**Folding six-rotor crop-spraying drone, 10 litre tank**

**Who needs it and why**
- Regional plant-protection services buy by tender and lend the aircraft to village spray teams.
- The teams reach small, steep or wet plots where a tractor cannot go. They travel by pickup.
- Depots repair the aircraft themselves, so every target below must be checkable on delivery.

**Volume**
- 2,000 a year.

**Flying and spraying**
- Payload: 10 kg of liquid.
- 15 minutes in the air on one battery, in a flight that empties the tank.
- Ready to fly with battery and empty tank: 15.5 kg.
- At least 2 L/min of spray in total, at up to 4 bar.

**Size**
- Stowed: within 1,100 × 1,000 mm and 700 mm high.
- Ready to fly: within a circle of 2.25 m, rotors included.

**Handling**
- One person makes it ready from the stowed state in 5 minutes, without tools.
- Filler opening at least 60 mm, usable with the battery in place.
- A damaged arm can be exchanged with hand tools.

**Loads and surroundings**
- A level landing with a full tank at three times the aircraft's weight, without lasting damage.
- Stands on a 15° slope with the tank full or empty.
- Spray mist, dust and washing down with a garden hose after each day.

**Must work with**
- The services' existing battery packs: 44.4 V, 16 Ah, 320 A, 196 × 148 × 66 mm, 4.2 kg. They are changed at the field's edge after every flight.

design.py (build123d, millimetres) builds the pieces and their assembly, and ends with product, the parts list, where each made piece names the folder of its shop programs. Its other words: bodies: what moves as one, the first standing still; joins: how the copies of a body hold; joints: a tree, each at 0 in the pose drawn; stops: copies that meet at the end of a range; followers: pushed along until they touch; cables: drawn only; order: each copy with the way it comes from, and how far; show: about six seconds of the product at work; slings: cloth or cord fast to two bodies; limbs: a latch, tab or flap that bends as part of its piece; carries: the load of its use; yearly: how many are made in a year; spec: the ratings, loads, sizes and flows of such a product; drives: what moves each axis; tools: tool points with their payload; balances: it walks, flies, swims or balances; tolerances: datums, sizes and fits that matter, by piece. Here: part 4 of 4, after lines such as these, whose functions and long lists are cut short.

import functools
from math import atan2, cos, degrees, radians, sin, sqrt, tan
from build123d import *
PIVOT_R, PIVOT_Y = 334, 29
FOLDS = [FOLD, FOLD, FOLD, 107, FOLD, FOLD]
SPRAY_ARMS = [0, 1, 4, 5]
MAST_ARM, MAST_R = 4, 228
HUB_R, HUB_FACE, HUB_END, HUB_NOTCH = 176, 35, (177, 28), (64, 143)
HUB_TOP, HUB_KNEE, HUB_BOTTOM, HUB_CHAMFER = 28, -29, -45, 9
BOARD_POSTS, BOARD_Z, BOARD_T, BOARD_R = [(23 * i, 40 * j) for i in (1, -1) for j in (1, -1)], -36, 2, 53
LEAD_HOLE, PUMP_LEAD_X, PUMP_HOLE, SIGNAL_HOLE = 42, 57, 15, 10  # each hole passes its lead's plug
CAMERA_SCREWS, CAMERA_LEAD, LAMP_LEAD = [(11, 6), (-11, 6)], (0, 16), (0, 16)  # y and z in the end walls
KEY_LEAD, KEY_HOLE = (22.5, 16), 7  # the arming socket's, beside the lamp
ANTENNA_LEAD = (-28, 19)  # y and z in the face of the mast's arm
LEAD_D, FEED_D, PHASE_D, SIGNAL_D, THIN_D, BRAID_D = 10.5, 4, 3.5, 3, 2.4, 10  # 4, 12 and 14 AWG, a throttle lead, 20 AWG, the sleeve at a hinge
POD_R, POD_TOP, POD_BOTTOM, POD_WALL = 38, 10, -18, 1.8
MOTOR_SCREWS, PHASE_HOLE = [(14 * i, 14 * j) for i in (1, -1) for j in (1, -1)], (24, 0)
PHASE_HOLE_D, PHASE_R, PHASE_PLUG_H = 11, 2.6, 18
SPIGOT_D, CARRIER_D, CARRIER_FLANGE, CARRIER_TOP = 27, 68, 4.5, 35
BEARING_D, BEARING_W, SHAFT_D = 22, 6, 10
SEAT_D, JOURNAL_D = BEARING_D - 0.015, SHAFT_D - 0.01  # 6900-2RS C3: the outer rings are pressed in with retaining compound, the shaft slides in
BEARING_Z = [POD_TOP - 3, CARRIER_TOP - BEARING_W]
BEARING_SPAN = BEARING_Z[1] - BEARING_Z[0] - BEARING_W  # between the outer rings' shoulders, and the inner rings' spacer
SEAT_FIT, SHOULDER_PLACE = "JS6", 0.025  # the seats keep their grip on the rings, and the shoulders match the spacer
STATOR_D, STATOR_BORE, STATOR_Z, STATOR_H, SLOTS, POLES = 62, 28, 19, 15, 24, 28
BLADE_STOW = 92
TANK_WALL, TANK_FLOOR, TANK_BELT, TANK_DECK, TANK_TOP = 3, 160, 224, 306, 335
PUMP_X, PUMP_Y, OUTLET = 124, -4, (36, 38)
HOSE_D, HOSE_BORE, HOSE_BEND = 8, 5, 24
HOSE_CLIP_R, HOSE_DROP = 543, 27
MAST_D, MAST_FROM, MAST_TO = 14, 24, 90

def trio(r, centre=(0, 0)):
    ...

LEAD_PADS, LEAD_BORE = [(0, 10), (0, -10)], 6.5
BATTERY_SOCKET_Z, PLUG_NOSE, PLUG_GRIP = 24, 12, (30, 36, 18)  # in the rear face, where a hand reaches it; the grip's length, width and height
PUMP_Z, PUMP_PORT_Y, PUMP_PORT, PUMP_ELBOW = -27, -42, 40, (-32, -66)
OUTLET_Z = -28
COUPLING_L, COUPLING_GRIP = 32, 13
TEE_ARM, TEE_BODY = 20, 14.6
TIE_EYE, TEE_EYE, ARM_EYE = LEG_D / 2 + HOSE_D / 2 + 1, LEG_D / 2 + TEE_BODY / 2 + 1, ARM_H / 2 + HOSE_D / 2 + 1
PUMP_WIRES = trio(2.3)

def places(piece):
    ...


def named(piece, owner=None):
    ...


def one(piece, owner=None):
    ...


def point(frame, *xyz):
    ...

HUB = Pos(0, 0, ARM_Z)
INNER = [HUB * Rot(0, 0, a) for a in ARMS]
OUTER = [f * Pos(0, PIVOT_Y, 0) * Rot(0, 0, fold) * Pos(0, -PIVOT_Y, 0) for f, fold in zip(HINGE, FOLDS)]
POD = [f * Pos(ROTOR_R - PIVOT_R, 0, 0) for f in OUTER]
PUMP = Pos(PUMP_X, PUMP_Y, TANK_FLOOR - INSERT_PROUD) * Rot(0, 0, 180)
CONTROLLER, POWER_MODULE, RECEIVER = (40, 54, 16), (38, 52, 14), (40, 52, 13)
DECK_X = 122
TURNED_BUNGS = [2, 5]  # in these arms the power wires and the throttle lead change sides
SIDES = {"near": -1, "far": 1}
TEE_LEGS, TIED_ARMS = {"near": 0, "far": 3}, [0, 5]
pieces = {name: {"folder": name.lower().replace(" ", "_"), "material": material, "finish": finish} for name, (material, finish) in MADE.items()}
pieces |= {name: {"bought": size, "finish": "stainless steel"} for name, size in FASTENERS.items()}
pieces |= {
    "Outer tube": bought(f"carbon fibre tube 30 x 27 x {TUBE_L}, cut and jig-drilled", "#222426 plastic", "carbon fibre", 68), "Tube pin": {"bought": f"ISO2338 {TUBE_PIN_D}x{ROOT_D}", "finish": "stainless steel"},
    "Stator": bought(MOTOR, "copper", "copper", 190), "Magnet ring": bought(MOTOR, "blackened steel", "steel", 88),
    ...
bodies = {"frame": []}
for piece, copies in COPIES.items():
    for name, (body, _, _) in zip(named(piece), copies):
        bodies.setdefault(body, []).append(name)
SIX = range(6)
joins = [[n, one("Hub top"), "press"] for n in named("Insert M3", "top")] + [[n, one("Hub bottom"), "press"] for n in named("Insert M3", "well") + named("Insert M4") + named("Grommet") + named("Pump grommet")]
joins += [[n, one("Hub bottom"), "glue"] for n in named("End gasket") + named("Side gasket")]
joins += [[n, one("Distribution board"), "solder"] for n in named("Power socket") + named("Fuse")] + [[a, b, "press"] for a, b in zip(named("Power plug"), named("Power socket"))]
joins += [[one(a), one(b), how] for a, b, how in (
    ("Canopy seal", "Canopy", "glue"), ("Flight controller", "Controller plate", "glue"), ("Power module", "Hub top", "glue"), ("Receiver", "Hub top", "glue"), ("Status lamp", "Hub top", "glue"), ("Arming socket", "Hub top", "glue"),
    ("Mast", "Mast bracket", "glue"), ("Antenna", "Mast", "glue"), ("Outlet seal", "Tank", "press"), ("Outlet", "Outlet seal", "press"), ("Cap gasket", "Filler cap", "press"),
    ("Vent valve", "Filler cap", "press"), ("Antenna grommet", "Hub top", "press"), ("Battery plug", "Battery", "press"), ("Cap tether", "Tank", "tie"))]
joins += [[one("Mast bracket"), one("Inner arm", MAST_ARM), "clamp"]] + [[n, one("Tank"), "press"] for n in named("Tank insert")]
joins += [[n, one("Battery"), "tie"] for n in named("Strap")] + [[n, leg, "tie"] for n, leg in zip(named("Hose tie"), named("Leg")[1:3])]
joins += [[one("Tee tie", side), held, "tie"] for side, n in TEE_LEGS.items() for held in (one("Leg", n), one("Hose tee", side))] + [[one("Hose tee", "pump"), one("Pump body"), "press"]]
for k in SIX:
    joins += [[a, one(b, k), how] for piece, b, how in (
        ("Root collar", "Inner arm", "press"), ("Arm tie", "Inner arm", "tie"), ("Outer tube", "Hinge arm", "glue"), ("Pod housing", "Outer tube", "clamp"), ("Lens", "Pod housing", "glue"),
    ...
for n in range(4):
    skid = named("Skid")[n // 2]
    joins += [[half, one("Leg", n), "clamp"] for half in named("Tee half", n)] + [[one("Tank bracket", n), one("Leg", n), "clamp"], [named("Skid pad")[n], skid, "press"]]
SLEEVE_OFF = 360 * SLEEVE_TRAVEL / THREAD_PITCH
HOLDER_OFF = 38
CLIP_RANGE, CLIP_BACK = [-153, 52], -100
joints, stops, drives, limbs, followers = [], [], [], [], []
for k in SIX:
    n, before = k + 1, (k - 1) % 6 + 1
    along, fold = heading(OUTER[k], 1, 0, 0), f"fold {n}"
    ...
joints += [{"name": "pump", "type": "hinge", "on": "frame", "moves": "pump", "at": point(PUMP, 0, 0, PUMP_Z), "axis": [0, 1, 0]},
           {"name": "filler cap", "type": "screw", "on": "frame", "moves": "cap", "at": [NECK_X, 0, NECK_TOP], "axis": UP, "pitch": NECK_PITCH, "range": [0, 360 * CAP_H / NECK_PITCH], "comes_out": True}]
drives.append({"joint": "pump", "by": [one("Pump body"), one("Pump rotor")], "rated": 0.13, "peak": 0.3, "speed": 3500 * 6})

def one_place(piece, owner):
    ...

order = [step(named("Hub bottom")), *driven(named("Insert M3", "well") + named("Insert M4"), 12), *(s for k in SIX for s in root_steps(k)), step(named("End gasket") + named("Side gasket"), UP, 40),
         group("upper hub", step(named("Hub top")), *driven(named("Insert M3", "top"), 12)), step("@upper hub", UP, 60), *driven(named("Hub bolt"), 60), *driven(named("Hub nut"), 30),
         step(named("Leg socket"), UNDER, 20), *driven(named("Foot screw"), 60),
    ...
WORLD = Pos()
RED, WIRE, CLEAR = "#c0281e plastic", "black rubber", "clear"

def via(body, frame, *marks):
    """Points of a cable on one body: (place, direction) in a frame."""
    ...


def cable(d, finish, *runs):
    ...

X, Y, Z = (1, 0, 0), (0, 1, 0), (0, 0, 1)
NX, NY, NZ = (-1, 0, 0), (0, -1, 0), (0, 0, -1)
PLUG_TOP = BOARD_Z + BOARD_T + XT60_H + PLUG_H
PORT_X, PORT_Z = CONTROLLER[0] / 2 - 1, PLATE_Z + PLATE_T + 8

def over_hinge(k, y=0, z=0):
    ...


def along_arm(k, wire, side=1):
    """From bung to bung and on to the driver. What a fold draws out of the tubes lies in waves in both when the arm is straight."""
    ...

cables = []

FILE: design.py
for k in SIX:
    side = -1 if k in TURNED_BUNGS else 1
    for wire, j in enumerate((1, -1)):
        cables.append(cable(FEED_D, WIRE, via("frame", INNER[k], ((35, 3.6 * j * side, PLUG_TOP), Z), ((52, (5 + 3 * j) * side, 8), (1, 0.4 * side, 0))), along_arm(k, wire, side)))
    i, j = (1 if k in (0, 1, 5) else -1), (1 if k < 3 else -1)
    across = via("frame", HUB, ((30 * i, 22 * j, 14), (-i, 0.7 * j, -0.2))) if k in (1, 4) else []
    cables.append(cable(SIGNAL_D, WIRE, via("frame", HUB, ((PORT_X * i, (2 if across else 7) * j, PORT_Z), (i, 0, 0)), ((38 * i, (3 if across else 9) * j, PORT_Z), (i, 0, 0)), ((49 * i, (5 if across else 12) * j, 30), NZ)), across,
                        along_arm(k, 2, side)))
    cables.append(cable(BRAID_D, "black fabric", over_hinge(k)))  # the braided sleeve round the three wires
    for xy in trio(PHASE_R, PHASE_HOLE):
        cables.append(cable(PHASE_D, WIRE, via(f"arm {k + 1}", POD[k], ((*xy, POD_TOP), Z), ((*xy, STATOR_Z - 2.5), Z))))

PUMP_PLUG = places("Pump plug")[0]
for j, colour in ((1, RED), (-1, WIRE)):
    y, (dx, dy) = LEAD_PADS[0][1] * j, PUMP_WIRES[j]
    cables.append(cable(LEAD_D, colour, via("frame", places("Battery plug")[0], ((10 - PLUG_GRIP[0], y, PLUG_GRIP[2] / 2), Z), ((10 - PLUG_GRIP[0], y, 30), Z)),
                        via("frame", HUB, ((-143, y, -86), X), ((-92, y, -93), X), ((-42, y, -89), X), ((0, y, HUB_BOTTOM - 2), Z), ((0, y, BOARD_Z), Z))))
    cables.append(cable(THIN_D, colour, via("frame", HUB, ((-14, 3.6 * j, PLUG_TOP), Z), ((-36, 2 * j, 18), NX), ((-56, 2 * j, 28), (-0.5, 0, 1)), ((-75, 2 * j, 37), NX), ((POWER_MODULE[0] / 2 - 1 - DECK_X, 2 * j, HUB_TOP + 8), NX))))
    cables.append(cable(THIN_D, colour, via("frame", HUB, ((14, 3.6 * j, PLUG_TOP), Z), ((36, 2 * j, 12), X), ((PUMP_LEAD_X + dx, dy, -14), NZ), ((PUMP_LEAD_X + dx, dy, HUB_BOTTOM - 2), NZ), ((PUMP_LEAD_X + 10.5, 1.4 * j, -58), X),
                                         ((168, 1.4 * j, -55), (1, 0, 0.2)), ((186, 1.4 * j, -38), (0.3, 0.1, 1)), ((190, 16, -24 - 1.4 * j), Y)), via("frame", PUMP_PLUG, ((0, -1.4 * j, 18), NZ))))
cables += [
    cable(THIN_D, WIRE, via("frame", HUB, ((PORT_X, -12, PORT_Z), X), ((42, -8, PORT_Z), (1, 0.2, 0)), ((PUMP_LEAD_X + PUMP_WIRES[0][0], 0, 22), NZ), ((PUMP_LEAD_X + PUMP_WIRES[0][0], 0, HUB_BOTTOM - 2), NZ), ((PUMP_LEAD_X + 10.5, 0, -55.8), X),
                         ((168, 0, -57.5), (1, 0, 0.2)), ((188.5, 0, -38), (0.3, 0.1, 1)), ((192.4, 16, -24), Y)), via("frame", PUMP_PLUG, ((2, 0, 18), NZ))),
    cable(5, WIRE, via("frame", PUMP_PLUG, ((0, 0, -18), NZ)), via("frame", WORLD, ((176, 70, 372), (0.1, 1, -0.5)), ((172, 112, 300), (0, 0.2, -1)), ((168, 122, 220), NZ), ((132, 112, 154), (-0.4, -0.7, -0.6))), via("frame", PUMP, ((0, -71, PUMP_Z + 8), Y))),
    cable(SIGNAL_D, WIRE, via("frame", HUB, ((POWER_MODULE[0] / 2 - 1 - DECK_X, 13, HUB_TOP + 8), X), ((-PORT_X, 13, PORT_Z), X))),
    cable(SIGNAL_D, WIRE, via("frame", HUB, ((DECK_X + 1 - RECEIVER[0] / 2, 13, HUB_TOP + 7), NX), ((PORT_X, 13, PORT_Z), NX))),
    cable(THIN_D, WIRE, via("frame", HUB, ((HUB_END[0], *LAMP_LEAD), NX), ((165, 0, 25), Z), ((162, 12, 34), (-0.3, 1, 0)), ((140, 32, 33), NX), ((70, 24, 40), (-1, -0.2, 0.1)), ((PORT_X, 17, PORT_Z), NX))),
    cable(THIN_D, WIRE, via("frame", HUB, ((HUB_END[0], *KEY_LEAD), NX), ((165, KEY_LEAD[0], 25), Z), ((159, 33, 34), (-0.5, 1, 0)), ((140, 38, 33), NX), ((70, 30, 40), (-1, -0.2, 0.1)), ((PORT_X, 19.6, PORT_Z), NX))),
    cable(THIN_D, WIRE, via("frame", HUB, ((-HUB_END[0], 1.4, CAMERA_LEAD[1]), X), ((-165, 1.4, 25), Z), ((-154, 1.4, 35), X), ((1 - POWER_MODULE[0] / 2 - DECK_X, 1.4, 35), X))),
    cable(THIN_D, WIRE, via("frame", HUB, ((-HUB_END[0], -1.4, CAMERA_LEAD[1]), X), ((-165, -1.4, 25), Z), ((-162, -13, 34), (0.3, -1, 0)), ((-140, -33, 33), X), ((-45, -36, 40), X), ((45, -36, 40), X), ((DECK_X + 1 - RECEIVER[0] / 2, -13, HUB_TOP + 7), X))),
    cable(SIGNAL_D, WIRE, via("frame", INNER[MAST_ARM], ((MAST_R + 12, -20, MAST_TO), NZ), ((MAST_R - 2, -26, 44), (-0.6, -0.1, -1)), ((HUB_R + 22, *ANTENNA_LEAD), NX), ((HUB_R - 3, *ANTENNA_LEAD), NX),
                       ((162, -27, 28), (-0.5, 0, 1)), ((146, -27, 35), NX), ((70, -52, 40), NX)), via("frame", HUB, ((-PORT_X, -17, PORT_Z), X))),
]

# Hoses: sump to pump, from the tee on the pump along each side through a coupling to a tee on a leg, and from there along two arms and down their rods.
# The pump's own bypass returns to its inlet what the nozzles don't pass at 4 bar.
# The two side couplings weigh 6 g each and hang in their hoses, beside a tie.
HOSE_END, HOSE_SEAT = COUPLING_L / 2 + 3.5, COUPLING_L / 2 - COUPLING_GRIP
cables.append(cable(12, CLEAR, via("frame", WORLD, ((OUTLET[0] + 24, OUTLET[1], TANK_FLOOR + OUTLET_Z), X)), via("frame", PUMP, ((PUMP_PORT, PUMP_PORT_Y, PUMP_Z), NX))))
for side, j in SIDES.items():
    fitting, tee, feed = one_place("Coupling", side), one_place("Hose tee", side), one_place("Hose tee", "pump")
    if j < 0:
        start = via("frame", feed, ((0, 0, -TEE_ARM), NZ)) + via("frame", WORLD, ((45, 82, 131), NX), ((-4, 28, 138), NY), ((64, -88, 158), (0.6, -1, 0.35)), ((108, -156, 194), (0, -1, 0.8)))
    else:
        start = via("frame", feed, ((TEE_ARM, 0, 0), X)) + via("frame", WORLD, ((134, 160, 180), (-0.6, 0.5, 1)))
    cables += [cable(HOSE_D, CLEAR, start, via("frame", one_place("Hose tie", side), ((0, TIE_EYE, 0), (j, 0, 0))), via("frame", fitting, ((0, 0, -HOSE_END), Z), ((0, 0, -HOSE_SEAT), Z))),
               cable(HOSE_D, CLEAR, via("frame", fitting, ((0, 0, HOSE_SEAT), Z), ((0, 0, HOSE_END), Z)), via("frame", WORLD, ((-53, 199 * j, 268), (0, -0.08 * j, 1))), via("frame", tee, ((0, 0, -TEE_ARM), Z)))]
    for k, i in zip((4, 5) if j < 0 else (1, 0), (-1, 1)):
        if k in TIED_ARMS:
            rise = via("frame", WORLD, ((70, 196 * j, 352), (1, -0.2 * j, 0.8)), ((130, 100 * j, 424), (0.3, -0.6 * j, 0.6))) + via("frame", one_place("Arm tie", k), ((0, 0, -ARM_EYE), X))
        else:
            rise = via("frame", WORLD, ((-104, 200 * j, 348), (-0.1, 0.5 * j, 1)))
        cables.append(cable(HOSE_D, CLEAR, via("frame", tee, ((TEE_ARM * i * j, 0, 0), (i * j, 0, 0))), rise, via("frame", INNER[k], ((290, 0, -58), (1, 0.2, 0.2 * (k not in TIED_ARMS)))),
                            via(f"arm {k + 1}", OUTER[k], ((84, 0, -66), X), ((HOSE_CLIP_R - PIVOT_R - 6, 0, -HOSE_DROP), X), ((HOSE_CLIP_R - PIVOT_R + 6, 0, -HOSE_DROP), X), ((270, 0, -33), (1, 0, -0.15))),
                            via(f"arm {k + 1}", one_place("Coupling", k), ((0, 0, HOSE_END), NZ), ((0, 0, HOSE_SEAT), NZ))))


def all_six(joint, value):
    return {joint.format(k + 1): value(k) if callable(value) else value for k in SIX}


show = [{"move": all_six("sleeve {}", SLEEVE_OFF), "seconds": 0.4},
        {"move": all_six("fold {}", lambda k: -FOLDS[k]), "seconds": 1.5},
        {"move": all_six("sleeve {}", 0) | all_six("clip {}", CLIP_BACK), "seconds": 0.4},
        {"move": all_six("holder {}.slide", HOLDER_OFF), "seconds": 0.3},
        {"move": all_six("holder {}.turn", 180) | all_six("blade {}a", -BLADE_STOW) | all_six("blade {}b", BLADE_STOW), "seconds": 0.8},
        {"move": all_six("rotor {}", lambda k: 1800 * (-1) ** k) | {"pump": 1440}, "seconds": 3, "steady": True}]

flows = [{"of": "water", "bar": 4, "in": point(one_place("Coupling", k), 0, 0, 0), "out": point(one_place("Nozzle cap", k), 0, 0, -19), "bore": 4} for k in SPRAY_ARMS[:1]]

carrier_seats = [{"at": [0, SEAT_D / 2, z + BEARING_W / 3], "size": SEAT_FIT} for z in BEARING_Z]
carrier_shoulders = [{"at": [0, SEAT_D / 2 - 0.5, z], "place": SHOULDER_PLACE} for z in (BEARING_Z[1] - BEARING_SPAN, BEARING_Z[1])]
tolerances = {"Stator carrier": {"general": "ISO 2768-mK", "datums": [[0, CARRIER_D / 2 - 5, POD_TOP], carrier_seats[0]["at"]], "features": carrier_seats + carrier_shoulders}}

product = {
    "name": "Folding 10 litre spray hexacopter", "yearly": 2000, "pieces": pieces, "bodies": bodies, "joins": joins, "joints": joints, "stops": stops, "drives": drives, "limbs": limbs, "followers": followers,
    "slings": [[one("Cap tether"), "frame", "cap"]],
    "tools": [{"on": one("Tank"), "at": [30, 0, 250], "payload_kg": 10}], "balances": True, "carries": [{"on": named("Tank"), "newtons": 100}],
    "cables": cables, "order": order, "show": show, "tolerances": tolerances,
    # The watts are the mean of a flight that empties the tank
    "spec": {"grams": 15500, "volts": 44.4, "watts": 2780, "run_hours": 0.25, "flows": flows},
}
